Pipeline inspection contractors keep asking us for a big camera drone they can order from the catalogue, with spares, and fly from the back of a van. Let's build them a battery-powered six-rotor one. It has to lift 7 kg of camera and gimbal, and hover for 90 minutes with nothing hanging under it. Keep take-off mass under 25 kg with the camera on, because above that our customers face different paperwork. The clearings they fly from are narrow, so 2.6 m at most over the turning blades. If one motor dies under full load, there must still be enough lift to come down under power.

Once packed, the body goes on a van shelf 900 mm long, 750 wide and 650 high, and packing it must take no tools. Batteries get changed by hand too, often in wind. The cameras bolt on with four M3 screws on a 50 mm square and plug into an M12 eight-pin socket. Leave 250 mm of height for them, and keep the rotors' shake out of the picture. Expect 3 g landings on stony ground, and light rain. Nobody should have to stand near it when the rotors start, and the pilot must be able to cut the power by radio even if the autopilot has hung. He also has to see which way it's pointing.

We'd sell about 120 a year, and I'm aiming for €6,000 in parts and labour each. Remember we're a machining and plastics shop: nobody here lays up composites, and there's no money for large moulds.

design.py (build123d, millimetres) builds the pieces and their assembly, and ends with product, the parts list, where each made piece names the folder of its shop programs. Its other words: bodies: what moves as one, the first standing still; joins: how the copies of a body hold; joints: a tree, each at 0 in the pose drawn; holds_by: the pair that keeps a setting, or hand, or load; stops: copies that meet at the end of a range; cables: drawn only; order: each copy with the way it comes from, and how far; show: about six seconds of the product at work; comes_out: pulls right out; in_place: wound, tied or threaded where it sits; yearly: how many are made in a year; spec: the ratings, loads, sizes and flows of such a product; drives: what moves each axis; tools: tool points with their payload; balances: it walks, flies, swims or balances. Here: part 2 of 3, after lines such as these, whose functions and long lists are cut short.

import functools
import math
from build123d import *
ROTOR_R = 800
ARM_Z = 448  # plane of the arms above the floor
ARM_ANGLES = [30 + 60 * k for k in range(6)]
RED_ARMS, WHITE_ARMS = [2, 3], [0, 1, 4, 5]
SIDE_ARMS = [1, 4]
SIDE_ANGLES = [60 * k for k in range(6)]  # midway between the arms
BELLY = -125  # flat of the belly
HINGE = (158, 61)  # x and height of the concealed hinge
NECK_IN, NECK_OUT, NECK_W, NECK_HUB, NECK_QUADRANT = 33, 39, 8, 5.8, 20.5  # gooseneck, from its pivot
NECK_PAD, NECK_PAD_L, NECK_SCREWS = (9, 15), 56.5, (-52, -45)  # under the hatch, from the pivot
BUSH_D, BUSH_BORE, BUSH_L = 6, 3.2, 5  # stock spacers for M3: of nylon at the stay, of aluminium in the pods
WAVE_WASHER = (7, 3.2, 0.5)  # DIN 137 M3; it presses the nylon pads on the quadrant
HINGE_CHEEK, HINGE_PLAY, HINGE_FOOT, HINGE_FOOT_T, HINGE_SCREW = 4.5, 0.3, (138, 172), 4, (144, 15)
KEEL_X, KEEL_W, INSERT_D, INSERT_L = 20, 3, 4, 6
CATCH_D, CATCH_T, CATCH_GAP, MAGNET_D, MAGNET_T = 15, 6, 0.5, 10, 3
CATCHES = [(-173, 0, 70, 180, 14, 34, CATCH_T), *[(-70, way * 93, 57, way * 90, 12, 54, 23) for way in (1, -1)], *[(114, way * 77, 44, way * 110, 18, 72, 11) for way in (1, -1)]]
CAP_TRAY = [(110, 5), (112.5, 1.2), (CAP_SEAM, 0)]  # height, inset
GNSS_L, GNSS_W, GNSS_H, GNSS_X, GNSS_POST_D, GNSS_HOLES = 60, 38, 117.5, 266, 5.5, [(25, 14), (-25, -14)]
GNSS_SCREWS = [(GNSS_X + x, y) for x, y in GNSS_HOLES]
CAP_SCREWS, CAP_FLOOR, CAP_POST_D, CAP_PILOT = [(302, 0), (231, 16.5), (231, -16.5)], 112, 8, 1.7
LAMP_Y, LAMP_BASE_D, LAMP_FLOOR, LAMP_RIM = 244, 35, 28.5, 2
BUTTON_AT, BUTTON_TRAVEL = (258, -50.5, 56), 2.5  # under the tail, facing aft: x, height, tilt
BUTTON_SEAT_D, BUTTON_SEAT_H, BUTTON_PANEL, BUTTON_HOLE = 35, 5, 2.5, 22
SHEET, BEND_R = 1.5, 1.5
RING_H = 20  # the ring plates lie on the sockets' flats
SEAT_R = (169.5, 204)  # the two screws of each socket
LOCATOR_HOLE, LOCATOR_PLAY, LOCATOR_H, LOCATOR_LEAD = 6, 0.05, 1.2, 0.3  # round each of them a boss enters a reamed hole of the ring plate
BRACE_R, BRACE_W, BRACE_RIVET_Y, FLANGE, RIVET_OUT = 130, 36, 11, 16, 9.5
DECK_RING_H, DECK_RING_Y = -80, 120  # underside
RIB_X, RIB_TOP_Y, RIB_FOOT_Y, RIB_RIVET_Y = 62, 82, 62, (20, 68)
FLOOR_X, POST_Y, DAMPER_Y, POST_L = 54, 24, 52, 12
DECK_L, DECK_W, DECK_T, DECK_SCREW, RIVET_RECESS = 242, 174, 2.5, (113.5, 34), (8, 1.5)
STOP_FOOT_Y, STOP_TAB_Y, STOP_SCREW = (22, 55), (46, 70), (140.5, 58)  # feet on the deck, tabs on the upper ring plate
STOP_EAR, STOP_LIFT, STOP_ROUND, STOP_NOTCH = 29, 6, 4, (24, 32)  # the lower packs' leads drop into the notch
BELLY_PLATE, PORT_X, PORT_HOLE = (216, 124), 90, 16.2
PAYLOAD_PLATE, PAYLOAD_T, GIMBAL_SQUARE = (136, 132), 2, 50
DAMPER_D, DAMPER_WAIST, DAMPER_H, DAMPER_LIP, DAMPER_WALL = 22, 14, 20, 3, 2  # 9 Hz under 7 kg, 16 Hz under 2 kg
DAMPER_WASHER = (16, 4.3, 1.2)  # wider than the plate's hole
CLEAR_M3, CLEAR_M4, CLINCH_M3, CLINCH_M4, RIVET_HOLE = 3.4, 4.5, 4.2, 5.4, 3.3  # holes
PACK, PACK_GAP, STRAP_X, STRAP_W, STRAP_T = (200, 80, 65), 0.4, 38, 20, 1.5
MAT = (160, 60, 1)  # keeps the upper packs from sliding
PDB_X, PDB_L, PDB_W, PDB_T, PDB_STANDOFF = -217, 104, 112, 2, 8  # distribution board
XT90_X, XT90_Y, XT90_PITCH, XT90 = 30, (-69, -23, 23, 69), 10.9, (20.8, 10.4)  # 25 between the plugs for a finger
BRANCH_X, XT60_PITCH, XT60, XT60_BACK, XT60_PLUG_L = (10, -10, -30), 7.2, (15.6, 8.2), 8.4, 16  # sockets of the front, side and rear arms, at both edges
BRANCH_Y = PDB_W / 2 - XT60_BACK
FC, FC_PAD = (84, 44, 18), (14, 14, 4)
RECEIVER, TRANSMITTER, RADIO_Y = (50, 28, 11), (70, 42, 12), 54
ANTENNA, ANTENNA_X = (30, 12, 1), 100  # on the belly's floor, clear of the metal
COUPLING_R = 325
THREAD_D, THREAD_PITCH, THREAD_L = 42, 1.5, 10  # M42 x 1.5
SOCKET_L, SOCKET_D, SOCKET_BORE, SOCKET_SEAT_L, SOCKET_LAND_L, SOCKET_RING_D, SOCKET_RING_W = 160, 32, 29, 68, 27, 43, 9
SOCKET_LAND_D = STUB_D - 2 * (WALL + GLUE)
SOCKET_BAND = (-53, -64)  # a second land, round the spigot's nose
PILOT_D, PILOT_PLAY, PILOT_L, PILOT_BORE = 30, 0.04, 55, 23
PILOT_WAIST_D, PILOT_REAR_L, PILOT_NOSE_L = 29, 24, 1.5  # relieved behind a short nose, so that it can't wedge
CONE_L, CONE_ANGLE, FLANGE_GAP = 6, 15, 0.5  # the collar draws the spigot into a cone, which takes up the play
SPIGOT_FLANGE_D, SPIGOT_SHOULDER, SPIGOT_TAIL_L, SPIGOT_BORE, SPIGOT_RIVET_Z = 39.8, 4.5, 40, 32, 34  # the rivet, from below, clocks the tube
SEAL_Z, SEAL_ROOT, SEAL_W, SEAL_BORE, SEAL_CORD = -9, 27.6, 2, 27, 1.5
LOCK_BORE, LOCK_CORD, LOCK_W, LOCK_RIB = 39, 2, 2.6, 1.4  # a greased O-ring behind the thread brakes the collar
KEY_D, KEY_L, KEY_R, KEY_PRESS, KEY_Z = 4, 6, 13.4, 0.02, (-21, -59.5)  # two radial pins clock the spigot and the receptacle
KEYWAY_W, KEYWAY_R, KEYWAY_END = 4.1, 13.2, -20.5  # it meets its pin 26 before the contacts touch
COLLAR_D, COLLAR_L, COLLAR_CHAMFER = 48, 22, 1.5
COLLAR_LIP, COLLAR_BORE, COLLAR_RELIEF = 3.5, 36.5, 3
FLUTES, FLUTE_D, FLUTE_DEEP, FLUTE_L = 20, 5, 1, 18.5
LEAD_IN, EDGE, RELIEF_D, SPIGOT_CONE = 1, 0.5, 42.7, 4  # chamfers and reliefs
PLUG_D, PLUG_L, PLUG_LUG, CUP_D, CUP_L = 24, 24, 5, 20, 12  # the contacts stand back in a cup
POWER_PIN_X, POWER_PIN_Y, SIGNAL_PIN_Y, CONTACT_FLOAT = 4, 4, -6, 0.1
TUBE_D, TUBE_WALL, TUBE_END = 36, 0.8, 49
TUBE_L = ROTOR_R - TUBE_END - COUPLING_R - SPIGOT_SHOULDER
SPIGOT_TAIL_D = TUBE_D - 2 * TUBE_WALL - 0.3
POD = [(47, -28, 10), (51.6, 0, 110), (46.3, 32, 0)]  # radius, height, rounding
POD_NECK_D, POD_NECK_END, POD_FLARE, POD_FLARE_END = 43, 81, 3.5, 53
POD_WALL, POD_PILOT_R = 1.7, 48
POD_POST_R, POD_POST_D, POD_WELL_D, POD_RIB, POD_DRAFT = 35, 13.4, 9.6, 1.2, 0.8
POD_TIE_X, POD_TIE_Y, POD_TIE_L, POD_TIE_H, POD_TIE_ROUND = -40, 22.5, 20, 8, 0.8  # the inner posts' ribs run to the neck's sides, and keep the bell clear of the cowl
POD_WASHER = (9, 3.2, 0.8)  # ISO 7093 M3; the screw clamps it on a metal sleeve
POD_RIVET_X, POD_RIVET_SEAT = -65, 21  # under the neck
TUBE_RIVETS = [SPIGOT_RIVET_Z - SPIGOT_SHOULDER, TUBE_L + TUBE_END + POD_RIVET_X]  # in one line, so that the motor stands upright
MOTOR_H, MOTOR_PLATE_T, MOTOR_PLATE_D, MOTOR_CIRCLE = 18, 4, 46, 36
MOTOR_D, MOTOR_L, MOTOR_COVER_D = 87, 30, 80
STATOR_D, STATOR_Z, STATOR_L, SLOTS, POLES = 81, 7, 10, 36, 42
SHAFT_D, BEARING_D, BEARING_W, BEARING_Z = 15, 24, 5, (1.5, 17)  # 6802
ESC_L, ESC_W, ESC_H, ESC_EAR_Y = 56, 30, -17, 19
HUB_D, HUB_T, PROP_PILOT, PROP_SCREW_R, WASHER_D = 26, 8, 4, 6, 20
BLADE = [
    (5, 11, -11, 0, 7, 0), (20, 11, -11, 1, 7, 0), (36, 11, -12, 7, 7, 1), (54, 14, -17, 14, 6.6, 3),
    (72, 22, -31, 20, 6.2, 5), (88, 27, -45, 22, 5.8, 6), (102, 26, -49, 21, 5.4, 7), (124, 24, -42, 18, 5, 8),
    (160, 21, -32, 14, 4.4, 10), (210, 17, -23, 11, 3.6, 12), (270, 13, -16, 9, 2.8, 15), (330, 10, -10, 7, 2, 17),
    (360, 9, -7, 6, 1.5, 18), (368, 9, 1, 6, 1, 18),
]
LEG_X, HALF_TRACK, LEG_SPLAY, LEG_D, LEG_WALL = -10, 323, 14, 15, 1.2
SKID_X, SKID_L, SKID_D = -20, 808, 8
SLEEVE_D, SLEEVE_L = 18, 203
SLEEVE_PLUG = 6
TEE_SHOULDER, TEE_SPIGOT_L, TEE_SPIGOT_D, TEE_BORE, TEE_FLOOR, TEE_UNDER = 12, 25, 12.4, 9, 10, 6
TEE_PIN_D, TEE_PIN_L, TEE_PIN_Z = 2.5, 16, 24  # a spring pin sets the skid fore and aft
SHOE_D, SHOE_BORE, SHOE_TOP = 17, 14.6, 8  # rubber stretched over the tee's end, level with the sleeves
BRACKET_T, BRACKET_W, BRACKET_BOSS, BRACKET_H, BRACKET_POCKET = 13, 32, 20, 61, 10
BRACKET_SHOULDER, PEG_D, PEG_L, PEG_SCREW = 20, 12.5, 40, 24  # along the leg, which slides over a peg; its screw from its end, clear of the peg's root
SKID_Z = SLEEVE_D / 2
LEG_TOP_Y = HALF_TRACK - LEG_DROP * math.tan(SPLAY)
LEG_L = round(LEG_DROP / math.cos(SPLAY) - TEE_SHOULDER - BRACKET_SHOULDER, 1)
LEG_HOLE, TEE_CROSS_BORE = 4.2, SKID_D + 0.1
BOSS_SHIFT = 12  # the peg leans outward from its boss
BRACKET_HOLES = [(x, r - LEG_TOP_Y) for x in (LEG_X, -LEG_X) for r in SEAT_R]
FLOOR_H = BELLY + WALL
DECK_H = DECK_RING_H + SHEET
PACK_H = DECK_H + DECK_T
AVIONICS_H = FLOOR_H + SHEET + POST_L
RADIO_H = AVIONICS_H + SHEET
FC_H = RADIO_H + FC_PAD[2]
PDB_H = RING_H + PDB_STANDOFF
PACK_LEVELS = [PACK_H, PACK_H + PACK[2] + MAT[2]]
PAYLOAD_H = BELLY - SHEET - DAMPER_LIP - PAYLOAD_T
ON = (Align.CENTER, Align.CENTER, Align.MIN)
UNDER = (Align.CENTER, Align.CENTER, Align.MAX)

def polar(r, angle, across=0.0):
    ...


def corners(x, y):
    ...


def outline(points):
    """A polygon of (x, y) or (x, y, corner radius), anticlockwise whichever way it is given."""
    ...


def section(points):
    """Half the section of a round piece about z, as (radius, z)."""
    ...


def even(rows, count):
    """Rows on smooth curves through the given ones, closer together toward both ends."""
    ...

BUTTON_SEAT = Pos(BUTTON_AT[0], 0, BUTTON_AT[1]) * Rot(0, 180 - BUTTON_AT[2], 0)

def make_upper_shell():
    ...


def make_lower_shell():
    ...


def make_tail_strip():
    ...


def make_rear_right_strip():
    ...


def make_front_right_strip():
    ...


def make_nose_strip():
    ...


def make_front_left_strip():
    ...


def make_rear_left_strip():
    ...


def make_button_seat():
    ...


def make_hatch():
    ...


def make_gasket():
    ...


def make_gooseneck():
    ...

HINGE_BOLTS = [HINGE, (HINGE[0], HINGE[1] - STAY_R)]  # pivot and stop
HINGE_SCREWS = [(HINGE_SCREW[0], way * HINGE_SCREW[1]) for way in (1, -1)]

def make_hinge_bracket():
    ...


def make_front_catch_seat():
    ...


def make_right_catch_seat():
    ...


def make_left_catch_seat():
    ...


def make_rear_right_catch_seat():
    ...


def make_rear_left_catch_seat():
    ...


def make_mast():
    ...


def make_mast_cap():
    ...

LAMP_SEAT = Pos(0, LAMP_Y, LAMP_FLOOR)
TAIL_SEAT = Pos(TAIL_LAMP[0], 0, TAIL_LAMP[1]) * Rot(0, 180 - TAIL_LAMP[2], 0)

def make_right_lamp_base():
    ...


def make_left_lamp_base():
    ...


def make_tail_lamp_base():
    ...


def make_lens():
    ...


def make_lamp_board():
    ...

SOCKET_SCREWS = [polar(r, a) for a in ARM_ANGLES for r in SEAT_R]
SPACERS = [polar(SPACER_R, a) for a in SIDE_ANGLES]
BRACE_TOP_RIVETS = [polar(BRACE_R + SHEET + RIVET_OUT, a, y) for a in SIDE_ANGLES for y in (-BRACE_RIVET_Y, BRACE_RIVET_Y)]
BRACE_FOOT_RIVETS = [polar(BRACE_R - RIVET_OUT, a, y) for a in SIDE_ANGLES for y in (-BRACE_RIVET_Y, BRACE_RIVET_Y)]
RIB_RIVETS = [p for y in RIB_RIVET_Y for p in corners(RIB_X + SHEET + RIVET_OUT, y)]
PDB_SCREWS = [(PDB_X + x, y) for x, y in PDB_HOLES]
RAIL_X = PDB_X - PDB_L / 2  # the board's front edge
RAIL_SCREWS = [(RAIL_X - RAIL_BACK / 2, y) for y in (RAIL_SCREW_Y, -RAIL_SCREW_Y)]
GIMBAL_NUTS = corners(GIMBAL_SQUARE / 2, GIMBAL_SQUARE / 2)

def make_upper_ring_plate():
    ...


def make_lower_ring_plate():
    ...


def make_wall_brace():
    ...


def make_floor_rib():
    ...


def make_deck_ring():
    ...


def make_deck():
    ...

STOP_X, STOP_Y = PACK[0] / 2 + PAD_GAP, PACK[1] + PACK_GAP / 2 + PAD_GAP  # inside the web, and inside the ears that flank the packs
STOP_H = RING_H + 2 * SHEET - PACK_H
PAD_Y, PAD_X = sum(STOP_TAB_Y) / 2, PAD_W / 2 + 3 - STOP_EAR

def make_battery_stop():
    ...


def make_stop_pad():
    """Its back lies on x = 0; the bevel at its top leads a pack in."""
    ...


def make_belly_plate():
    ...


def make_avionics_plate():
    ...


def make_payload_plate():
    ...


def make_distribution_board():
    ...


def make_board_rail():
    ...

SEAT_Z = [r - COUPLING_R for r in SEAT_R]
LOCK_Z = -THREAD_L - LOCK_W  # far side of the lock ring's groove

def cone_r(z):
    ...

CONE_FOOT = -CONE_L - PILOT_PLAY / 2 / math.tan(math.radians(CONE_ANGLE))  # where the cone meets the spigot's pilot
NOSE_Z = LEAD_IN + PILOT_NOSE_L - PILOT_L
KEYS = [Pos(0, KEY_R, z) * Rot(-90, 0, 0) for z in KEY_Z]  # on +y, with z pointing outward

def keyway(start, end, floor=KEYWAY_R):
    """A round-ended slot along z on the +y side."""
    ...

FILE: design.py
def make_socket():
    wall, land, thread, ring, half = SOCKET_D / 2, SOCKET_LAND_D / 2, THREAD_D / 2, SOCKET_RING_D / 2, SOCKET_RING_W / 2
    boss, top = (LOCATOR_HOLE - LOCATOR_PLAY) / 2, RING_H + LOCATOR_H
    locator = section([(0, RING_H), (boss, RING_H), (boss, top - LOCATOR_LEAD), (boss - LOCATOR_LEAD, top), (0, top)])
    with BuildPart() as socket:
        revolve(section([
            (cone_r(0), 0), (thread - LEAD_IN, 0), (thread, -LEAD_IN), (thread, -THREAD_L), (land, -THREAD_L),
            (land, LOCK_Z), (thread, LOCK_Z), (thread, LOCK_Z - LOCK_RIB), (land, LOCK_Z - LOCK_RIB), (land, -SOCKET_LAND_L), (wall, -SOCKET_LAND_L),
            (wall, SOCKET_BAND[0]), (land, SOCKET_BAND[0]), (land, SOCKET_BAND[1]), (wall, SOCKET_BAND[1]),
            (wall, SEAT_Z[1] + half), (ring, SEAT_Z[1] + half), (ring, SEAT_Z[1] - half), (wall, SEAT_Z[1] - half),
            (wall, SEAT_Z[0] + half), (ring, SEAT_Z[0] + half), (ring, -SOCKET_L), (SOCKET_BORE / 2 + EDGE, -SOCKET_L), (SOCKET_BORE / 2, EDGE - SOCKET_L),
            (SOCKET_BORE / 2, -SOCKET_SEAT_L), (PILOT_D / 2, -SOCKET_SEAT_L), (PILOT_D / 2, -CONE_L)]), Axis.Z)
        with Locations(*[(way * (RING_H + 5), 0, z) for way in (1, -1) for z in SEAT_Z]):  # flats for the ring plates
            Box(10, SOCKET_RING_D, SOCKET_RING_W + 2, mode=Mode.SUBTRACT)
        for place in (Pos(0, 0, z) * Rot(0, way * 90, 0) for way in (1, -1) for z in SEAT_Z):
            revolve(place * locator, Axis.Z.located(place))
        with Locations(*[(0, 0, z) for z in SEAT_Z]):  # M4
            Cylinder(2, SOCKET_RING_D, rotation=(0, 90, 0), mode=Mode.SUBTRACT)
        with Locations(*KEYS):
            Cylinder((KEY_D - KEY_PRESS) / 2, 2 * KEY_L, align=ON, mode=Mode.SUBTRACT)
    return socket.part


def make_spigot():
    pilot, waist, tail, end = (PILOT_D - PILOT_PLAY) / 2, PILOT_WAIST_D / 2, SPIGOT_TAIL_D / 2, SPIGOT_SHOULDER + SPIGOT_TAIL_L
    slots = keyway(-PILOT_L - KEY_D, KEYWAY_END), keyway(-PILOT_L - KEY_D, PLUG_LUG - PILOT_L, PLUG_D / 2 - 1)  # for the key pin, and for the plug's lug
    with BuildPart() as spigot:
        revolve(section([
            (PLUG_D / 2, EDGE - PILOT_L), (PLUG_D / 2 + EDGE, -PILOT_L), (pilot - LEAD_IN, -PILOT_L), (pilot, LEAD_IN - PILOT_L),
            (pilot, NOSE_Z), (waist, NOSE_Z), (waist, -PILOT_REAR_L), (pilot, -PILOT_REAR_L),
            (pilot, SEAL_Z - SEAL_W / 2), (SEAL_ROOT / 2, SEAL_Z - SEAL_W / 2), (SEAL_ROOT / 2, SEAL_Z + SEAL_W / 2), (pilot, SEAL_Z + SEAL_W / 2),
            (pilot, CONE_FOOT), (cone_r(FLANGE_GAP), FLANGE_GAP), (SPIGOT_FLANGE_D / 2, FLANGE_GAP), (SPIGOT_FLANGE_D / 2, SPIGOT_SHOULDER),
            (tail, SPIGOT_SHOULDER), (tail, end - EDGE), (tail - EDGE, end), (SPIGOT_BORE / 2, end), (SPIGOT_BORE / 2, SPIGOT_SHOULDER + SPIGOT_CONE),
            (PILOT_BORE / 2, SPIGOT_SHOULDER), (PILOT_BORE / 2, PLUG_L - PILOT_L), (PLUG_D / 2, PLUG_L - PILOT_L)]), Axis.Z)
        for slot in slots:
            extrude(slot, amount=KEY_L, dir=(0, 1, 0), mode=Mode.SUBTRACT)
        with Locations((0, 0, SPIGOT_RIVET_Z)):  # right through, as the spigot of a clockwise arm is fitted half a turn round
            Cylinder(RIVET_HOLE / 2, TUBE_D, rotation=(0, 90, 0), mode=Mode.SUBTRACT)
    return spigot.part


COLLAR_TOP = SPIGOT_SHOULDER + COLLAR_LIP


def make_collar():
    r, thread, mouth = COLLAR_D / 2, THREAD_D / 2, COLLAR_TOP - COLLAR_L
    with BuildPart() as collar:
        revolve(section([
            (RELIEF_D / 2 + EDGE, mouth), (r - EDGE, mouth), (r, mouth + EDGE), (r, COLLAR_TOP - COLLAR_CHAMFER), (r - COLLAR_CHAMFER, COLLAR_TOP), (COLLAR_BORE / 2, COLLAR_TOP), (COLLAR_BORE / 2, SPIGOT_SHOULDER),
            (RELIEF_D / 2, SPIGOT_SHOULDER), (RELIEF_D / 2, SPIGOT_SHOULDER - COLLAR_RELIEF), (thread, SPIGOT_SHOULDER - COLLAR_RELIEF),
            (thread, RELIEF_D / 2 - thread - THREAD_L), (RELIEF_D / 2, -THREAD_L), (RELIEF_D / 2, mouth + 2 * EDGE)]), Axis.Z)
        with BuildSketch(Plane.XY.offset(COLLAR_TOP)):
            with PolarLocations(r - FLUTE_DEEP + FLUTE_D / 2, FLUTES):
                Circle(FLUTE_D / 2)
        extrude(amount=-FLUTE_L, mode=Mode.SUBTRACT)
    return collar.part


def tube(d, bore, length):
    with BuildPart() as piece:
        with BuildSketch():
            Circle(d / 2)
            Circle(bore / 2, mode=Mode.SUBTRACT)
        extrude(amount=length)
    return piece.part


def make_arm_tube():
    with BuildPart() as arm:
        add(tube(TUBE_D, TUBE_D - 2 * TUBE_WALL, TUBE_L))
        with Locations(*[(TUBE_D / 2, 0, z) for z in TUBE_RIVETS]):
            Cylinder(RIVET_HOLE / 2, 6, rotation=(0, 90, 0), mode=Mode.SUBTRACT)
    return arm.part


# x, y, diameter, length: plus, minus, and three signal contacts, which close last
PINS = [(POWER_PIN_X, POWER_PIN_Y, 4, 10), (-POWER_PIN_X, POWER_PIN_Y, 4, 10), *[(x, SIGNAL_PIN_Y, 1.5, 6) for x in (-3, 0, 3)]]
CUP_FLOOR = CUP_L - PILOT_L


def make_arm_plug():
    with BuildPart() as plug:
        with Locations((0, 0, -PILOT_L)):
            Cylinder(PLUG_D / 2 - 0.05, PLUG_L, align=ON)
            Box(KEY_D, KEYWAY_R - 0.2, PLUG_LUG, align=(Align.CENTER, Align.MIN, Align.MIN))
            Cylinder(CUP_D / 2, CUP_L, align=ON, mode=Mode.SUBTRACT)
        for x, y, d, length in PINS:
            with Locations((x, y, CUP_FLOOR)):
                Cylinder(d / 2, length, align=UNDER)
            fillet(plug.edges(Select.LAST).sort_by(Axis.Z)[0], 0.3 * d)
    return plug.part


def make_arm_receptacle():
    body, nose, shoulder, face = PILOT_D / 2 - 0.05, CUP_D / 2 - 0.15, -PILOT_L - FLANGE_GAP, CUP_FLOOR - FLANGE_GAP
    groove = keyway(-SOCKET_SEAT_L, face)
    with BuildPart() as receptacle:
        revolve(section([(0, -SOCKET_SEAT_L), (body, -SOCKET_SEAT_L), (body, shoulder), (nose, shoulder), (nose, face - LEAD_IN), (nose - LEAD_IN, face), (0, face)]), Axis.Z)
        extrude(groove, amount=KEY_L, dir=(0, 1, 0), mode=Mode.SUBTRACT)
        for x, y, d, length in PINS:
            with Locations((x, y, face)):
                CounterSinkHole(d / 2 + CONTACT_FLOAT, d / 2 + EDGE, length + 1, 90)
    return receptacle.part


# ================================================================ pod and drive
POD_POSTS = [polar(POD_POST_R, 45 + 90 * k) for k in range(4)]
MOTOR_SCREWS = [polar(MOTOR_CIRCLE / 2, 45 + 90 * k) for k in range(4)]
ESC_SCREWS = [(0, ESC_EAR_Y), (0, -ESC_EAR_Y)]
PLATE_H = MOTOR_H - MOTOR_PLATE_T


def pod_section(inset):
    (r, h, rounding), *wall = POD
    return section([(0, h + inset), (r - inset, h + inset, rounding - inset), *[(r - inset, h, rounding) for r, h, rounding in wall], (0, POD[-1][1])])


def pod_outside():
    neck = POD_NECK_D / 2
    flare = [(-30, neck + POD_FLARE), (-40, neck + POD_FLARE), (-POD_FLARE_END, neck, 25)]
    with BuildPart() as pod:
        revolve(pod_section(0), Axis.Z)
        revolve(outline([(-30, 0), *flare, (6 - POD_NECK_END, neck, 4), (-POD_NECK_END, TUBE_D / 2 + 1.4), (-POD_NECK_END, 0)]), Axis.X)
    return pod.part


def pod_room():
    bore, stop = TUBE_D / 2 + 0.15, TUBE_D / 2 - 1.5
    with BuildPart() as room:
        revolve(pod_section(POD_WALL), Axis.Z)
        revolve(outline([(-30, 0), (-30, bore + 3), (-42, bore + 3), (2 - TUBE_END, bore + 2.4), (1.4 - TUBE_END, stop), (-TUBE_END, stop), (-TUBE_END, bore), (-TUBE_END - 1, bore + 2.2),
                         (-TUBE_END - 4, bore + 1.6), (-TUBE_END - 8, bore), (-POD_NECK_END, bore), (-POD_NECK_END, 0)]), Axis.X)
    return room.part


def pod_openings():
    # moulded from below: screw wells, air inlets and the rivet's seat
    bottom, seat = POD[0][1], PLATE_H - BUSH_L
    with BuildPart() as openings:
        with BuildSketch(Plane.XY.offset(seat)):
            with Locations(*POD_POSTS):
                Circle(POD_WELL_D / 2)
        extrude(amount=bottom - seat - 1, taper=-POD_DRAFT)
        with BuildSketch(Plane.XY.offset(bottom - 1)):
            with GridLocations(0, 7, 1, 4):
                SlotOverall(48, 4)
        extrude(amount=POD_WALL + 1)
        with Locations((POD_RIVET_X, 0, -POD_RIVET_SEAT)):
            Cylinder(4, 2, align=UNDER)
    return openings.part


def make_pod_cup():
    floor = POD[0][1] + 1
    with BuildPart() as posts:
        with BuildSketch(Plane.XY.offset(3)):
            with PolarLocations(POD_POST_R + 10, 2, -45, 180):
                Rectangle(12, POD_RIB)
        extrude(amount=floor - 3, taper=-POD_DRAFT)
        for top, d, points in ((PLATE_H, POD_POST_D, POD_POSTS), (ESC_H, 6.5, ESC_SCREWS)):
            with BuildSketch(Plane.XY.offset(top)):
                with Locations(*points):
                    Circle(d / 2)
            extrude(amount=floor - top, taper=-POD_DRAFT)
        revolve(pod_section(POD_WALL / 2), Axis.Z, mode=Mode.INTERSECT)
        revolve(section([(POD_PILOT_R, 0), (POD_PILOT_R + 10, 0), (POD_PILOT_R + 10, 4), (POD_PILOT_R - EDGE, 4)]), Axis.Z, mode=Mode.SUBTRACT)  # the ribs' tips centre the cowl
    with BuildPart() as ties:
        with BuildSketch(Plane.XY.offset(POD_TIE_H)):
            with Locations((POD_TIE_X, POD_TIE_Y), (POD_TIE_X, -POD_TIE_Y)):
                Rectangle(POD_TIE_L, POD_RIB)
        extrude(amount=floor - POD_TIE_H, taper=-POD_DRAFT)
        revolve(pod_section(POD_WALL / 2), Axis.Z, mode=Mode.INTERSECT)
        revolve(section([(POD_PILOT_R - 1, 0), (POD_PILOT_R + 10, 0), (POD_PILOT_R + 10, POD_TIE_H), (POD_PILOT_R - 3, POD_TIE_H)]), Axis.Z, mode=Mode.SUBTRACT)  # clear of the cowl
    with BuildPart() as cup:
        add(pod_outside())
        add(pod_room(), mode=Mode.SUBTRACT)
        split(bisect_by=Plane.XY, keep=Keep.BOTTOM)
        add(ties.part)
        fillet([e for e in cup.edges(Select.NEW) if e.center().Z < -1 and e.center().X < POD_TIE_X + POD_TIE_L / 4], POD_TIE_ROUND)
        add(posts.part)
        add(pod_openings(), mode=Mode.SUBTRACT)
        for top, d, points, depth in ((PLATE_H, BUSH_D + 0.1, POD_POSTS, BUSH_L), (0, RIVET_HOLE, [(POD_RIVET_X, 0)], POD_RIVET_SEAT)):
            with Locations(*[(x, y, top) for x, y in points]):
                Cylinder(d / 2, depth, align=UNDER, mode=Mode.SUBTRACT)
        with BuildSketch(Plane.XY.offset(ESC_H)):  # pilot holes
            with Locations(*ESC_SCREWS):
                Circle(1.3)
        extrude(amount=-9, taper=POD_DRAFT, mode=Mode.SUBTRACT)
    return cup.part


def make_pod_cowl():
    with BuildPart() as cowl:
        add(pod_outside())
        add(pod_room(), mode=Mode.SUBTRACT)
        split(bisect_by=Plane.XY)
    return cowl.part


def make_motor_plate():
    with BuildPart() as plate:
        with BuildSketch():
            Circle(MOTOR_PLATE_D / 2)
            for angle in (45, -45):
                SlotCenterToCenter(2 * POD_POST_R, 12, rotation=angle)
            Circle(11, mode=Mode.SUBTRACT)
            with Locations(*MOTOR_SCREWS):
                Circle(CLEAR_M4 / 2, mode=Mode.SUBTRACT)
            with Locations(*POD_POSTS):  # M3
                Circle(1.5, mode=Mode.SUBTRACT)
        extrude(amount=MOTOR_PLATE_T)
    return plate.part


YOKE_R, COIL_R = 27, (29.5, 38.5)


def make_motor_base():
    seat, top = BEARING_D / 2, BEARING_Z[1] + BEARING_W
    with BuildPart() as base:
        revolve(section([
            (seat, 0), (MOTOR_PLATE_D / 2, 0), (MOTOR_PLATE_D / 2, 5.5), (seat + 3, 5.5), (seat + 3, 11), (YOKE_R - 2, 11), (YOKE_R - 2, STATOR_Z), (YOKE_R, STATOR_Z),
            (YOKE_R, STATOR_Z + STATOR_L), (YOKE_R - 2, STATOR_Z + STATOR_L), (YOKE_R - 2, 13), (seat + 3, 13), (seat + 3, top), (seat, top),
            (seat, BEARING_Z[1]), (seat - 1, BEARING_Z[1]), (seat - 1, BEARING_Z[0] + BEARING_W), (seat, BEARING_Z[0] + BEARING_W)]), Axis.Z)
        with BuildSketch(Plane.XY.offset(1)):  # guard ring on six spokes
            Circle(STATOR_D / 2 + 1)
            Circle(STATOR_D / 2 - 1.5, mode=Mode.SUBTRACT)
            with PolarLocations(31, 6, 30):
                Rectangle(18, 4)
        extrude(amount=2.5)
        with Locations(*MOTOR_SCREWS):
            Cylinder(2, 5.5, align=ON, mode=Mode.SUBTRACT)
    return base.part


def stator_teeth():
    with BuildSketch(Plane.XY.offset(STATOR_Z)) as teeth:
        Circle(YOKE_R + 2)
        with PolarLocations((YOKE_R + STATOR_D / 2) / 2, SLOTS):
            Rectangle(STATOR_D / 2 - YOKE_R - 1, 2.4)
        with PolarLocations(STATOR_D / 2 - 0.7, SLOTS):
            Rectangle(1.2, 5.4)
        Circle(YOKE_R, mode=Mode.SUBTRACT)
    return teeth.sketch


def make_motor_stator():
    with BuildPart() as stator:
        extrude(stator_teeth(), amount=STATOR_L)
    return stator.part


def make_motor_windings():
    with BuildPart() as windings:
        with BuildSketch(Plane.XY.offset(STATOR_Z - 2)):
            Circle(COIL_R[1])
            Circle(COIL_R[0], mode=Mode.SUBTRACT)
            with PolarLocations(COIL_R[1], SLOTS, 180 / SLOTS):
                Rectangle(15, 0.8, mode=Mode.SUBTRACT)
        extrude(amount=STATOR_L + 4)
        extrude(stator_teeth(), amount=STATOR_L, mode=Mode.SUBTRACT)
    return windings.part


def make_motor_bearing():
    a, b = SHAFT_D / 2 + 0.02, BEARING_D / 2
    with BuildPart() as bearing:
        revolve(section([(a, 0), (a + 1.4, 0), (a + 1.4, 0.4), (b - 1.4, 0.4), (b - 1.4, 0), (b, 0), (b, BEARING_W), (b - 1.4, BEARING_W), (b - 1.4, BEARING_W - 0.4), (a + 1.4, BEARING_W - 0.4), (a + 1.4, BEARING_W), (a, BEARING_W)]), Axis.Z)
    return bearing.part


RIM_R = MOTOR_D / 2 - 1.2  # inside of the bell's steel ring


def make_motor_bell():
    r, cover, shaft, top = MOTOR_D / 2, MOTOR_COVER_D / 2, SHAFT_D / 2, BEARING_Z[1] + BEARING_W
    with BuildPart() as bell:
        revolve(section([
            (0, 0.4), (shaft + 1.4, 0.4), (shaft + 1.4, BEARING_Z[0] - 0.05), (shaft, BEARING_Z[0] - 0.05), (shaft, top + 0.05), (shaft + 1.4, top + 0.05), (shaft + 1.4, 24.5),
            (16, 24.5), (cover, 22.5), (cover, 23.7), (HUB_D / 2 - 1, 26.5), (HUB_D / 2 - 1, MOTOR_L), (PROP_PILOT / 2, MOTOR_L), (PROP_PILOT / 2, MOTOR_L + 5.6), (PROP_PILOT / 2 - 0.4, MOTOR_L + 6), (0, MOTOR_L + 6)]), Axis.Z)
        with BuildSketch(Plane.XY.offset(20)):  # fan vanes between ring and cover
            with PolarLocations(cover - 1.2, 12):
                Rectangle(2, 5)
        extrude(amount=3.2)
        revolve(section([(RIM_R, 5), (r, 5), (r, 19), (r - 1.5, 20.6), (cover - 3, 20.6), (cover - 3, 19.6), (RIM_R - 1, 19.6), (RIM_R, 18.6)]), Axis.Z)
        for k in range(6):  # ribs on the cover
            extrude(Rot(0, 0, 60 * k) * (Plane.XZ * outline([(11, 25.5), (cover - 4, 23.3), (cover - 4, 25.5), (11, 28.5)])), amount=1, both=True)
        with Locations((0, PROP_SCREW_R, MOTOR_L), (0, -PROP_SCREW_R, MOTOR_L)):
            Cylinder(1.5, 6, align=UNDER, mode=Mode.SUBTRACT)
    return bell.part


def make_motor_magnets():
    with BuildPart() as magnets:
        with BuildSketch(Plane.XY.offset(STATOR_Z - 1)):
            Circle(RIM_R)
            Circle(STATOR_D / 2 + 0.3, mode=Mode.SUBTRACT)
            with PolarLocations(STATOR_D / 2 + 0.3, POLES):
                Rectangle(2.4, 1, mode=Mode.SUBTRACT)
        extrude(amount=STATOR_L + 2)
    return magnets.part


def make_esc_sink():
    with BuildPart() as sink:
        Box(ESC_L, ESC_W, 2.5, align=ON)
        with BuildSketch():
            SlotCenterToCenter(2 * ESC_EAR_Y, 7, rotation=90)
            with GridLocations(0, 2 * ESC_EAR_Y, 1, 2):
                Circle(1.6, mode=Mode.SUBTRACT)
        extrude(amount=1.5)
        with GridLocations(0, 4, 1, 8):
            Box(ESC_L, 1.2, 4.5, align=UNDER)
    return sink.part


def make_esc_board():
    with BuildPart() as board:
        with Locations((0, 0, 2.5)):
            Box(ESC_L, ESC_W, 1.6, align=ON)
        with Locations((8, 0, 4)):  # six transistors
            with GridLocations(8, 9, 2, 3):
                Box(6, 5, 1.2, align=ON)
        with Locations((-9, 7, 8.8), (-9, -7, 8.8)):  # capacitors
            Cylinder(5, 18, rotation=(0, 90, 0))
        with Locations((3 - ESC_L / 2, 0, 4)):  # supply and signal terminals
            Box(6, 16, 12, align=ON)
        with Locations((ESC_L / 2 - 5, 0, 4)):  # phase terminals
            with GridLocations(0, 7, 1, 3):
                Cylinder(2.6, 3, align=ON)
    return board.part


def airfoil(r, leading, trailing, pitch, thick, rise, hand):
    """One section of a blade that points along +y."""
    grown, slope, faces = min(max((r - 14) / 60, 0), 1), math.tan(math.radians(pitch)), []
    for way in (1, -1):
        points = []
        for k in range(7):
            u, v = way * math.cos(math.pi * k / 6), way * math.sin(math.pi * k / 6)
            c = (leading + trailing) / 2 + (leading - trailing) / 2 * u
            camber = 0.04 * grown * (leading - trailing) * v * v
            points.append((-hand * c, r, HUB_T / 2 + rise + c * slope + camber + v * (1 + 0.4 * grown * u) * thick / 2))
        faces.append(Edge.make_spline(points, parameters=list(range(7))))
    return Wire(faces)


def propeller(hand):
    blade = Solid.make_loft([airfoil(*row, hand) for row in even(BLADE, 36)])
    with BuildPart() as prop:
        Cylinder(HUB_D / 2, HUB_T, align=ON)
        add([blade, Rot(0, 0, 180) * blade])
        Cylinder(PROP_PILOT / 2 + 0.025, HUB_T, align=ON, mode=Mode.SUBTRACT)
        with GridLocations(0, 2 * PROP_SCREW_R, 1, 2):
            Cylinder(1.55, HUB_T, align=ON, mode=Mode.SUBTRACT)
    return prop.part


def make_anticlockwise_propeller():
    return propeller(1)


def make_clockwise_propeller():
    return propeller(-1)  # neighbours turn opposite ways so that their torques cancel


def make_propeller_washer():
    with BuildPart() as washer:
        with BuildSketch():
            Circle(WASHER_D / 2)
            Circle(PROP_PILOT / 2, mode=Mode.SUBTRACT)
            with GridLocations(0, 2 * PROP_SCREW_R, 1, 2):
                Circle(1.6, mode=Mode.SUBTRACT)
        extrude(amount=SHEET)
    return washer.part


# ================================================================ landing gear
LEG_AXIS = Rot(LEG_SPLAY, 0, 0)  # z up the leg, which leans out toward +y
PEG_END = BRACKET_SHOULDER + PEG_L
PEG_HOLE = LEG_AXIS * Pos(0, 0, -BRACKET_SHOULDER - PEG_SCREW) * Rot(0, -90, 0)  # z toward the screw's head


def bracket_boss():
    r = BRACKET_BOSS / 2
    return outline([(r, -r, r), (r, r + BOSS_SHIFT, r), (-r, r + BOSS_SHIFT, r), (-r, -r, r)])


def bracket_flange(out=0):
    x, inner, outer, r = BRACKET_W / 2 + out, SEAT_R[0] - LEG_TOP_Y - 6 - out, SEAT_R[1] - LEG_TOP_Y + 8 + out / 2, BRACKET_BOSS / 2 + out
    side = [(x, inner, 6 + out), (x, outer, 10 + out), (r, 3 + out / 2, 10 - out), (r, r + BOSS_SHIFT, r)]
    return outline(side + [(-a, b, c) for a, b, c in side[::-1]])


def bracket_pocket():
    """Between the screws; it leaves the flange's full depth at both sides."""
    inner, outer, x = SEAT_R[0] - LEG_TOP_Y + 6, SEAT_R[1] - LEG_TOP_Y - 8, BRACKET_W / 2 - 8
    return outline([(x, inner, 6), (x, outer, 6), (-x, outer, 6), (-x, inner, 6)])


def make_leg_bracket():
    with BuildPart() as bracket:
        extrude(bracket_flange(), amount=-BRACKET_T)
        extrude(bracket_boss(), amount=-BRACKET_H)
        extrude(bracket_pocket(), amount=-BRACKET_POCKET, mode=Mode.SUBTRACT)
        with Locations(*BRACKET_HOLES):
            Cylinder(CLEAR_M4 / 2, BRACKET_T, align=UNDER, mode=Mode.SUBTRACT)
        r, far = PEG_D / 2, 2 * BRACKET_BOSS
        around = [(r, -BRACKET_SHOULDER), (far, -BRACKET_SHOULDER), (far, -PEG_END - 10), (0, -PEG_END - 10), (0, -PEG_END), (r - EDGE, -PEG_END), (r, EDGE - PEG_END)]
        revolve(LEG_AXIS * section(around), Axis.Z.located(LEG_AXIS), mode=Mode.SUBTRACT)
        with Locations(PEG_HOLE):  # M4
            Cylinder(2, LEG_D, mode=Mode.SUBTRACT)
    return bracket.part


def make_leg():
    with BuildPart() as leg:
        add(tube(LEG_D, LEG_D - 2 * LEG_WALL, LEG_L))
        with Locations((-LEG_D / 2, 0, LEG_L - PEG_SCREW)):
            Cylinder(LEG_HOLE / 2, 6, rotation=(0, 90, 0), mode=Mode.SUBTRACT)
        with Locations((0, 0, TEE_PIN_Z - TEE_SHOULDER)):
            Cylinder(TEE_PIN_D / 2, TEE_PIN_L, rotation=(90, 0, 0), mode=Mode.SUBTRACT)
    return leg.part


def tee_end(d, top):
    return [(0, -TEE_UNDER), (d / 2, -TEE_UNDER, TEE_UNDER), (d / 2, top)]


def make_tee():
    spigot, top = TEE_SPIGOT_D / 2, TEE_SHOULDER + TEE_SPIGOT_L
    with BuildPart() as tee:
        revolve(section([*tee_end(LEG_D, TEE_SHOULDER), (spigot, TEE_SHOULDER), (spigot, top - EDGE), (spigot - EDGE, top), (TEE_BORE / 2, top), (TEE_BORE / 2, TEE_FLOOR + TEE_BORE / 2 / math.tan(math.radians(59))), (0, TEE_FLOOR)]), Axis.Z)
        Cylinder(2, top, align=ON, mode=Mode.SUBTRACT)  # M4; the set screw bears on top of the skid, which bending only presses
        Cylinder(TEE_CROSS_BORE / 2, 2 * LEG_D, rotation=(0, 90, 0), mode=Mode.SUBTRACT)
        with Locations((0, 0, TEE_PIN_Z)):
            Cylinder(TEE_PIN_D / 2, TEE_PIN_L, rotation=(90, 0, 0), mode=Mode.SUBTRACT)
    return tee.part


def make_tee_shoe():
    r = SHOE_D / 2
    with BuildPart() as shoe:
        revolve(section([*tee_end(SHOE_BORE, SHOE_TOP), (r, SHOE_TOP), (r, -SKID_Z, r), (0, -SKID_Z)]), Axis.Z)
        Cylinder(SKID_D / 2, 2 * SHOE_D, rotation=(0, 90, 0), mode=Mode.SUBTRACT)
    return shoe.part


def make_skid():
    with BuildPart() as skid:
        Cylinder(SKID_D / 2, SKID_L - 2 * SLEEVE_PLUG, align=ON)
    return skid.part


def make_sleeve():
    return tube(SLEEVE_D, SKID_D, SLEEVE_L)


def make_sleeve_plug():
    with BuildPart() as plug:
        Cylinder(SKID_D / 2, SLEEVE_PLUG, align=ON)
    return plug.part


# ================================================================ bought units and standard parts
def make_pack():
    with BuildPart() as pack:
        Box(*PACK, align=ON)
        fillet(pack.edges(), 4)
    return pack.part


def make_strap():
    y, low, high = PACK[1] + PACK_GAP / 2, DECK_H, PACK_LEVELS[1] + PACK[2]
    loop = lambda t: Plane.YZ * outline([(y + t, low - t, 0.5 + t), (y + t, high + t, 4 + t), (-y - t, high + t, 4 + t), (-y - t, low - t, 0.5 + t)])
    with BuildPart() as strap:
        extrude(loop(STRAP_T), amount=STRAP_W / 2, both=True)
        extrude(loop(0), amount=STRAP_W / 2, both=True, mode=Mode.SUBTRACT)
    return strap.part


def xt_face(size, inset):
    """The keyed outline of an XT connector, looking along x."""
    y, low, high, key = size[0] / 2 - inset, inset, size[1] - inset, size[0] / 7
    return Plane.YZ * outline([(y, low), (y, high), (key - y, high), (-y, high - key), (-y, low + key), (key - y, low)])


def xt_shroud(size, wall, start, end, mouth, depth):
    """The half that lies outside, open from x = mouth for `depth`."""
    with BuildPart() as body:
        extrude(Pos(start, 0, 0) * xt_face(size, 0), amount=end - start)
        extrude(Pos(mouth, 0, 0) * xt_face(size, wall), amount=depth, mode=Mode.SUBTRACT)
    return body.part


def xt_nose(size, wall, start, end, root, length):
    """The half that goes inside, with its nose from x = root."""
    with BuildPart() as body:
        extrude(Pos(start, 0, 0) * xt_face(size, 0), amount=end - start)
        extrude(Pos(root, 0, 0) * xt_face(size, wall - 0.01), amount=length)
    return body.part


def make_battery_socket():
    return xt_shroud(XT90, 1, 0, 24, 24, -11)


def make_battery_plug():
    return xt_nose(XT90, 1, 24, 42, 24, -10.8)


def make_branch_socket():
    return xt_nose(XT60, 0.8, -2, XT60_BACK, XT60_BACK, 7)


def make_branch_plug():
    return xt_shroud(XT60, 0.8, XT60_BACK, XT60_BACK + XT60_PLUG_L, XT60_BACK, 7.2)


def make_flight_controller():
    with BuildPart() as case:
        Box(*FC[:2], FC[2] - 1, align=ON)
        fillet(case.edges().filter_by(Axis.Z), 4)
        with Locations((0, 0, FC[2] - 1)):  # sensor block and socket rows
            Box(38, 38, 1, align=ON)
            with GridLocations(60, 12, 2, 3):
                Box(12, 6, 6, mode=Mode.SUBTRACT)
    return case.part


def radio(size, fins):
    with BuildPart() as case:
        Box(*size, align=ON)
        fillet(case.edges().filter_by(Axis.Z), 3)
        with Locations((0, 0, size[2])):
            with GridLocations(0, 4, 1, fins):
                Box(size[0] - 12, 2, 2, align=UNDER, mode=Mode.SUBTRACT)
    return case.part


def make_receiver():
    return radio(RECEIVER, 3)


def make_transmitter():
    return radio(TRANSMITTER, 8)


def slab(size):
    with BuildPart() as piece:
        Box(*size, align=ON)
    return piece.part


def make_satellite_module():
    with BuildPart() as module:
        with BuildSketch():
            RectangleRounded(GNSS_L, GNSS_W, 5)
            with Locations(*GNSS_HOLES):
                Circle(1.2, mode=Mode.SUBTRACT)
        extrude(amount=1.6)
        with Locations((0, 0, 1.6)):  # patch antenna
            Box(25, 25, 4, align=ON)
    return module.part


def make_damper():
    """A hollow bellows that stands on its washer and carries the plate in a groove near its top."""
    r, waist, t, seat = DAMPER_D / 2, DAMPER_WAIST / 2, DAMPER_WALL, DAMPER_H - DAMPER_LIP - PAYLOAD_T
    outside = [(4, 0), (waist + 0.5, 0), (r, 3.5, 3), (r, seat - 3, 3), (waist + 2, seat), (waist, seat), (waist, seat + PAYLOAD_T), (waist + 2, seat + PAYLOAD_T), (waist + 2, DAMPER_H, 1)]
    inside = [(waist - 1.5, DAMPER_H), (waist - 1.5, seat - t), (waist + 1.4, seat - t), (r - t, seat - 4, 1), (r - t, 4.5, 1), (waist, t), (4, t)]
    with BuildPart() as damper:
        revolve(section(outside + inside), Axis.Z)
    return damper.part


def make_arming_button():
    with BuildPart() as body:
        revolve(section([(0, -26), (7, -26), (7, -15), (8, -15), (8, 0), (9, 0), (9, 1.2), (8.2, 2), (6.1, 2), (6.1, -0.5 - BUTTON_TRAVEL), (0, -0.5 - BUTTON_TRAVEL)]), Axis.Z)
        with Locations((0, 0, -26)):
            with GridLocations(0, 8, 1, 2):
                Box(2.8, 0.5, 7, align=UNDER)
    return body.part

def make_payload_socket():
    with BuildPart() as shell:  # M12, A-coded
        revolve(section([(0, -19), (4, -19), (4, -15), (8, -15), (8, 0), (10, 0), (10, 3.6), (9.6, 4), (6, 4), (6, -5), (4.2, -5), (4.2, 3.5), (0, 3.5)]), Axis.Z)
        with Locations((0, 0, 3.5)):
            with PolarLocations(2.75, 7):
                Cylinder(0.45, 8, align=UNDER, mode=Mode.SUBTRACT)
            Cylinder(0.45, 8, align=UNDER, mode=Mode.SUBTRACT)
    return shell.part


def nut(flats, d, height):
    with BuildPart() as piece:
        with BuildSketch():
            RegularPolygon(flats / 2, 6, major_radius=False)
            Circle(d / 2, mode=Mode.SUBTRACT)
        extrude(amount=height)
    return piece.part


def screw(d, length, head, key):
    """head: the section of the head from its rim up; key: the hexagon socket across flats."""
    with BuildPart() as piece:
        revolve(section([(0, -length), (0.39 * d, -length), (d / 2, 0.12 * d - length), (d / 2, 0), *head, (0, head[-1][1])]), Axis.Z)
        with BuildSketch(Plane.XY.offset(head[-1][1])):
            RegularPolygon(key / 2, 6, major_radius=False)
        extrude(amount=-0.35 * d, mode=Mode.SUBTRACT)
    return piece.part


def button_screw(d, length):  # ISO 7380
    return screw(d, length, [(0.95 * d, 0), (0.95 * d, 0.08 * d), (0.8 * d, 0.42 * d, 0.5 * d), (0.42 * d, 0.55 * d)], {3: 2, 4: 2.5}[d])


def cap_screw(length):  # ISO 4762 M3
    return screw(3, length, [(2.75, 0), (2.75, 2.7), (2.5, 3)], 2.5)


def tapping_screw(d, length):
    with BuildPart() as piece:
        revolve(section([(0, -length), (0.1 * d, -length), (d / 2, 0.8 * d - length), (d / 2, 0), (0.95 * d, 0), (0.95 * d, 0.48 * d), (0.62 * d, 0.83 * d), (0, 0.83 * d)]), Axis.Z)
        with Locations((0, 0, 0.83 * d)):
            Box(0.9 * d, 0.2 * d, d, mode=Mode.SUBTRACT)
            Box(0.2 * d, 0.9 * d, d, mode=Mode.SUBTRACT)
    return piece.part


def make_set_screw():  # ISO 4026 M4 x 6
    with BuildPart() as piece:
        revolve(section([(0, -6), (1.55, -6), (2, -5.5), (2, 0), (0, 0)]), Axis.Z)
        with BuildSketch():
            RegularPolygon(1, 6, major_radius=False)
        extrude(amount=-2.3, mode=Mode.SUBTRACT)
    return piece.part


def make_insert():  # brass, heat-set, M3
    with BuildPart() as piece:
        Cylinder(INSERT_D / 2, INSERT_L, align=UNDER)
        Cylinder(1.5, INSERT_L, align=UNDER, mode=Mode.SUBTRACT)
    return piece.part


def clinch_nut(d, shank, body, height):
    with BuildPart() as piece:
        revolve(section([(d / 2, -0.9), (shank / 2, -0.9), (shank / 2, 0), (body / 2, 0), (body / 2, height), (d / 2, height)]), Axis.Z)
    return piece.part


def blind_rivet(grip):  # 3.2, as set
    with BuildPart() as rivet:
        revolve(section([(0, -grip - 4), (1.5, -grip - 4), (2.3, -grip - 1.2), (1.6, -grip), (1.6, 0), (3.35, 0), (3.35, 0.45), (2.1, 1.1), (1, 1.3), (1, 0.4), (0, 0.4)]), Axis.Z)
    return rivet.part


def disc(d, height, edge):
    with BuildPart() as piece:
        Cylinder(d / 2, height, align=ON)
        chamfer(piece.edges().filter_by(GeomType.CIRCLE), edge)
    return piece.part


def o_ring(bore, cord):
    with BuildPart() as ring:
        Torus((bore + cord) / 2, cord / 2)
    return ring.part


def make_spring_pin():  # ISO 8752, as driven
    with BuildPart() as pin:
        Cylinder(TEE_PIN_D / 2, TEE_PIN_L, align=UNDER)
        chamfer(pin.edges().filter_by(GeomType.CIRCLE), 0.5, 0.25)
        Cylinder(TEE_PIN_D / 2 - 0.5, TEE_PIN_L, align=UNDER, mode=Mode.SUBTRACT)
        Box(0.3, TEE_PIN_D, TEE_PIN_L, align=(Align.CENTER, Align.MAX, Align.MAX), mode=Mode.SUBTRACT)
    return pin.part


# ================================================================ places
AT, FLIP, ALONG_X = Pos(0, 0, ARM_Z), Rot(180, 0, 0), Rot(0, 90, 0)
ARMS = [AT * Rot(0, 0, a) for a in ARM_ANGLES]
COUPLINGS = [arm * Pos(COUPLING_R, 0, 0) * ALONG_X for arm in ARMS]
KEYED = [place * Rot(0, 0, 180 * (k % 2)) for k, place in enumerate(COUPLINGS)]  # clockwise arms have their key on the other side, so that no arm goes upright into a socket of the wrong hand
PODS = [arm * Pos(ROTOR_R, 0, 0) for arm in ARMS]
MOTORS = [pod * Pos(0, 0, MOTOR_H) for pod in PODS]
GEARS = [AT * Pos(LEG_X, side * LEG_TOP_Y, -RING_H - SHEET) * Rot(0, 0, 90 - 90 * side) for side in (1, -1)]
TEES = [gear * LEG_AXIS * Pos(0, 0, -BRACKET_SHOULDER - LEG_L - TEE_SHOULDER) for gear in GEARS]
SKIDS = [Pos(SKID_X - SKID_L / 2, tee.position.Y, tee.position.Z) * ALONG_X for tee in TEES]
LAMPS = [AT * LAMP_SEAT, AT * Pos(0, -LAMP_Y, LAMP_FLOOR), AT * TAIL_SEAT]
BUTTON_FACE = AT * BUTTON_SEAT * Pos(0, 0, BUTTON_SEAT_H)
XT90S = [AT * Pos(PDB_X + XT90_X - 3, y, PDB_H + PDB_T + XT90[1]) * FLIP for y in XT90_Y]
XT60S = [AT * Pos(PDB_X + x, way * BRANCH_Y, PDB_H + PDB_T) * Rot(0, 0, 90 * way) for way in (1, -1) for x in BRANCH_X]
STOPS = [AT * Rot(0, 0, a) * Pos(STOP_X, 0, PACK_H) for a in (0, 180)]
PADS = [place for way in (1, -1) for place in (Pos(0, way * PAD_Y, STOP_LIFT) * Rot(0, 0, 180), Pos(PAD_X, way * STOP_Y, STOP_LIFT) * Rot(0, 0, -90 * way))]  # on the web and on an ear
STAY = AT * Pos(HINGE_BOLTS[1][0], 0, HINGE_BOLTS[1][1])
PACK_Y = (PACK[1] + PACK_GAP) / 2
LOWER_SCREWS = [polar(r, a) for k, a in enumerate(ARM_ANGLES) if k not in SIDE_ARMS for r in SEAT_R] + SPACERS


def on(points, h, turn=Rot(0, 0, 0)):
    return [AT * Pos(x, y, h) * turn for x, y in points]


if __name__ == "__main__":
    socket, spigot, collar, arm_tube = make_socket(), make_spigot(), make_collar(), make_arm_tube()
    cup, cowl, motor_plate, pod_rivet = make_pod_cup(), make_pod_cowl(), make_motor_plate(), blind_rivet(POD_RIVET_SEAT - TUBE_D / 2 + TUBE_WALL + 0.1)
    base, stator, windings, bearing, bell, magnets = make_motor_base(), make_motor_stator(), make_motor_windings(), make_motor_bearing(), make_motor_bell(), make_motor_magnets()
    anticlockwise, clockwise, washer, esc_sink, esc_board = make_anticlockwise_propeller(), make_clockwise_propeller(), make_propeller_washer(), make_esc_sink(), make_esc_board()
    brace, rib, stop, pack, strap, pad = make_wall_brace(), make_floor_rib(), make_battery_stop(), make_pack(), make_strap(), slab(FC_PAD)
    bracket, leg, tee, skid, sleeve, sleeve_plug = make_leg_bracket(), make_leg(), make_tee(), make_skid(), make_sleeve(), make_sleeve_plug()
    lens, lamp_board, plug, receptacle, xt90_socket, xt90_plug = make_lens(), make_lamp_board(), make_arm_plug(), make_arm_receptacle(), make_battery_socket(), make_battery_plug()
    xt60_socket, xt60_plug, mat, antenna, insert, lock_nut = make_branch_socket(), make_branch_plug(), slab(MAT), slab(ANTENNA), make_insert(), nut(5.5, 3, 4)
    seal, lock_ring, key = o_ring(SEAL_BORE, SEAL_CORD), o_ring(LOCK_BORE, LOCK_CORD), disc(KEY_D, KEY_L, 0.4)
    stop_pad, shoe, spring_pin, bush, pod_washer = make_stop_pad(), make_tee_shoe(), make_spring_pin(), tube(BUSH_D, BUSH_BORE, BUSH_L), tube(*POD_WASHER)
    spigot_rivet = blind_rivet((TUBE_D - SPIGOT_BORE) / 2 + 0.1)
    magnet, rivet, damper, set_screw = disc(MAGNET_D, MAGNET_T, 0.2), blind_rivet(2 * SHEET), make_damper(), make_set_screw()
    m3x6, m3x8, m3x10, m3x14 = (button_screw(3, length) for length in (6, 8, 10, 14))
    m4x6, m4x8, m4x10, m4x20, m4x30 = (button_screw(4, length) for length in (6, 8, 10, 20, 30))
    cap_10, cap_25, tapping_22, tapping_29 = cap_screw(10), cap_screw(25), tapping_screw(2.2, 6.5), tapping_screw(2.9, 9.5)
    nut_m3, nut_m4, standoff = clinch_nut(3, CLINCH_M3, 6.3, 1.5), clinch_nut(4, CLINCH_M4, 7.9, 2), tube(CLINCH_M3, 3, PDB_STANDOFF)
    spacer, post, damper_sleeve, damper_washer = nut(7, 4, 2 * RING_H), tube(8, 4, POST_L), tube(8, 4.3, DAMPER_H), tube(*DAMPER_WASHER)
    cheeks, pads, under, inside = NECK_W / 2 + HINGE_PLAY + HINGE_CHEEK, NECK_W / 2 + BUSH_L, BELLY - SHEET, FLOOR_H + SHEET
    assembly = Compound(children=[
        AT * make_upper_shell(),  # Upper shell-1
        AT * make_lower_shell(),  # Lower shell-1
        AT * make_tail_strip(),  # Tail strip-1
        AT * make_rear_right_strip(),  # Rear right strip-1
        AT * make_front_right_strip(),  # Front right strip-1
        AT * make_nose_strip(),  # Nose strip-1
        AT * make_front_left_strip(),  # Front left strip-1
        AT * make_rear_left_strip(),  # Rear left strip-1
        AT * make_hatch(),  # Hatch-1
        AT * make_gasket(),  # Hatch gasket-1
        AT * Pos(HINGE[0], NECK_W / 2, HINGE[1]) * Rot(90, 0, 0) * make_gooseneck(),  # Gooseneck-1
        *[AT * Pos(HINGE[0] + x, 0, HINGE[1] + NECK_PAD[1]) * FLIP * insert for x in NECK_SCREWS],  # Hatch insert
        *[AT * Pos(HINGE[0] + x, 0, HINGE[1] + NECK_PAD[0]) * FLIP * m3x10 for x in NECK_SCREWS],  # Hatch screw
        AT * make_hinge_bracket(),  # Hinge bracket-1
        *[AT * Pos(x, -y, h) * Rot(90, 0, 0) * cap_25 for (x, h), y in zip(HINGE_BOLTS, (cheeks, pads))],  # Hinge bolt
        *[AT * Pos(x, y, h) * Rot(-90, 0, 0) * lock_nut for (x, h), y in zip(HINGE_BOLTS, (cheeks, pads + WAVE_WASHER[2]))],  # Hinge nut
        *[STAY * Rot(way * 90, 0, 0) * Pos(0, 0, NECK_W / 2) * bush for way in (1, -1)],  # Stay pad
        STAY * Rot(-90, 0, 0) * Pos(0, 0, pads) * tube(*WAVE_WASHER),  # Stay washer-1
        *[p * m3x8 for p in on(HINGE_SCREWS, RING_H + SHEET + HINGE_FOOT_T)],  # Hinge screw
        *[p * nut_m3 for p in on(HINGE_SCREWS, RING_H, FLIP)],  # Hinge clinch nut
        AT * make_front_catch_seat(),  # Front catch seat-1
        AT * make_right_catch_seat(),  # Right catch seat-1
        AT * make_left_catch_seat(),  # Left catch seat-1
        AT * make_rear_right_catch_seat(),  # Rear right catch seat-1
        AT * make_rear_left_catch_seat(),  # Rear left catch seat-1
        *[AT * Pos(x, y, h - MAGNET_T) * magnet for x, y, h, *_ in CATCHES],  # Seat magnet
        *[AT * Pos(x, y, h + CATCH_GAP) * magnet for x, y, h, *_ in CATCHES],  # Hatch magnet
        AT * make_mast(),  # Mast-1
        AT * make_mast_cap(),  # Mast cap-1
        AT * Pos(GNSS_X, 0, GNSS_H) * make_satellite_module(),  # Satellite module-1
        *[p * tapping_22 for p in on(GNSS_SCREWS, GNSS_H + 1.6)],  # Module screw
        *[p * tapping_22 for p in on(CAP_SCREWS, CAP_TRAY[0][0], FLIP)],  # Cap screw
        LAMPS[0] * make_right_lamp_base(),  # Right lamp base-1
        LAMPS[1] * make_left_lamp_base(),  # Left lamp base-1
        LAMPS[2] * make_tail_lamp_base(),  # Tail lamp base-1
        *[p * lens for p in LAMPS],  # Lens
        *[p * lamp_board for p in LAMPS],  # Lamp board
        AT * Pos(0, 0, RING_H) * make_upper_ring_plate(),  # Upper ring plate-1
        AT * Pos(0, 0, -RING_H - SHEET) * make_lower_ring_plate(),  # Lower ring plate-1
        *[p * spacer for p in on(SPACERS, -RING_H)],  # Ring spacer
        *[p * m4x6 for p in on(SOCKET_SCREWS + SPACERS, RING_H + SHEET)],  # Upper frame screw
        *[p * m4x6 for p in on(LOWER_SCREWS, -RING_H - SHEET, FLIP)],  # Lower frame screw
        *[AT * Rot(0, 0, a) * Pos(BRACE_R, 0, DECK_H) * brace for a in SIDE_ANGLES],  # Wall brace
        *[AT * Rot(0, 0, a) * Pos(RIB_X, 0, FLOOR_H) * rib for a in (0, 180)],  # Floor rib
        AT * Pos(0, 0, DECK_RING_H) * make_deck_ring(),  # Deck ring-1
        *[p * rivet for p in on(BRACE_TOP_RIVETS, -RING_H)],  # Brace top rivet
        *[p * rivet for p in on(BRACE_FOOT_RIVETS, DECK_RING_H, FLIP)],  # Brace foot rivet
        *[p * rivet for p in on(RIB_RIVETS, DECK_H)],  # Rib rivet
        AT * Pos(0, 0, DECK_H) * make_deck(),  # Deck-1
        *[p * stop for p in STOPS],  # Battery stop
        *[p * place * stop_pad for p in STOPS for place in PADS],  # Stop pad
        *[p * m3x6 for p in on(corners(*STOP_SCREW), PACK_H + STOP_H)],  # Stop screw
        *[p * nut_m3 for p in on(corners(*STOP_SCREW), RING_H, FLIP)],  # Stop clinch nut
        *[p * m3x8 for p in on(corners(*DECK_SCREW), PACK_H + SHEET)],  # Deck screw
        *[p * nut_m3 for p in on(corners(*DECK_SCREW), DECK_RING_H, FLIP)],  # Deck clinch nut
        *[AT * Pos(0, y, h) * pack for h in PACK_LEVELS for y in (-PACK_Y, PACK_Y)],  # Battery pack
        *[AT * Pos(0, y, PACK_H + PACK[2]) * mat for y in (-PACK_Y, PACK_Y)],  # Pack mat
        *[AT * Pos(x, 0, 0) * strap for x in (-STRAP_X, STRAP_X)],  # Battery strap
        AT * Pos(PDB_X, 0, PDB_H) * make_distribution_board(),  # Distribution board-1
        *[p * standoff for p in on(PDB_SCREWS, RING_H)],  # Board standoff
        *[p * m3x6 for p in on(PDB_SCREWS, PDB_H + PDB_T)],  # Board screw
        *[p * xt90_socket for p in XT90S],  # Battery socket
        *[p * xt90_plug for p in XT90S],  # Battery plug
        *[p * xt60_socket for p in XT60S],  # Branch socket
        *[p * xt60_plug for p in XT60S],  # Branch plug
        AT * Pos(RAIL_X, 0, RING_H + SHEET) * make_board_rail(),  # Board rail-1
        *[p * tapping_29 for p in on(RAIL_SCREWS, RING_H, FLIP)],  # Rail screw
        AT * Pos(0, 0, under) * make_belly_plate(),  # Belly plate-1
        *[p * m4x10 for p in on(corners(FLOOR_X, POST_Y), under, FLIP)],  # Belly screw
        *[p * post for p in on(corners(FLOOR_X, POST_Y), inside)],  # Avionics post
        AT * Pos(0, 0, AVIONICS_H) * make_avionics_plate(),  # Avionics plate-1
        *[p * m4x6 for p in on(corners(FLOOR_X, POST_Y), RADIO_H)],  # Avionics screw
        *[p * pad for p in on(corners(FC[0] / 2 - 10, FC[1] / 2 - 8), RADIO_H)],  # Damping pad
        AT * Pos(0, 0, FC_H) * make_flight_controller(),  # Flight controller-1
        AT * Pos(0, RADIO_Y, RADIO_H) * make_receiver(),  # Receiver-1
        AT * Pos(0, -RADIO_Y, RADIO_H) * make_transmitter(),  # Transmitter-1
        AT * Pos(ANTENNA_X, RADIO_Y, FLOOR_H) * antenna,  # Control antenna-1
        AT * Pos(ANTENNA_X, -RADIO_Y, FLOOR_H) * antenna,  # Video antenna-1
        AT * BUTTON_SEAT * make_button_seat(),  # Button seat-1
        BUTTON_FACE * make_arming_button(),  # Arming button-1
        BUTTON_FACE * Pos(0, 0, -0.5) * disc(12, 2.8, 0.25),  # Button cap-1
        BUTTON_FACE * Pos(0, 0, -BUTTON_PANEL) * FLIP * nut(18, 16, 3),  # Button nut-1
        AT * Pos(-PORT_X, 0, under) * FLIP * make_payload_socket(),  # Payload socket-1
        AT * Pos(-PORT_X, 0, FLOOR_H) * nut(19, 16, 3),  # Socket nut-1
        AT * Pos(0, 0, PAYLOAD_H) * make_payload_plate(),  # Payload plate-1
        *[p * nut_m3 for p in on(GIMBAL_NUTS, PAYLOAD_H + PAYLOAD_T)],  # Gimbal clinch nut
        *[p * damper for p in on(corners(FLOOR_X, DAMPER_Y), under - DAMPER_H)],  # Damper
        *[p * damper_sleeve for p in on(corners(FLOOR_X, DAMPER_Y), under - DAMPER_H)],  # Damper sleeve
        *[p * damper_washer for p in on(corners(FLOOR_X, DAMPER_Y), under - DAMPER_H, FLIP)],  # Damper washer
        *[p * m4x30 for p in on(corners(FLOOR_X, DAMPER_Y), under - DAMPER_H - DAMPER_WASHER[2], FLIP)],  # Damper screw
        *[p * nut_m4 for p in on(corners(FLOOR_X, DAMPER_Y), inside)],  # Rib clinch nut
        *[p * socket for p in KEYED],  # Socket
        *[p * place * key for p in KEYED for place in KEYS],  # Key pin
        *[p * receptacle for p in KEYED],  # Arm receptacle
        *[p * plug for p in KEYED],  # Arm plug
        *[p * spigot for p in KEYED],  # Spigot
        *[p * Pos(TUBE_D / 2, 0, SPIGOT_RIVET_Z) * ALONG_X * spigot_rivet for p in COUPLINGS],  # Spigot rivet
        *[p * Pos(0, 0, SEAL_Z) * seal for p in COUPLINGS],  # O-ring
        *[p * Pos(0, 0, LOCK_Z + LOCK_W / 2) * lock_ring for p in COUPLINGS],  # Lock O-ring
        *[p * collar for p in COUPLINGS],  # Collar
        *[COUPLINGS[k] * Pos(0, 0, SPIGOT_SHOULDER) * arm_tube for k in WHITE_ARMS],  # White arm tube
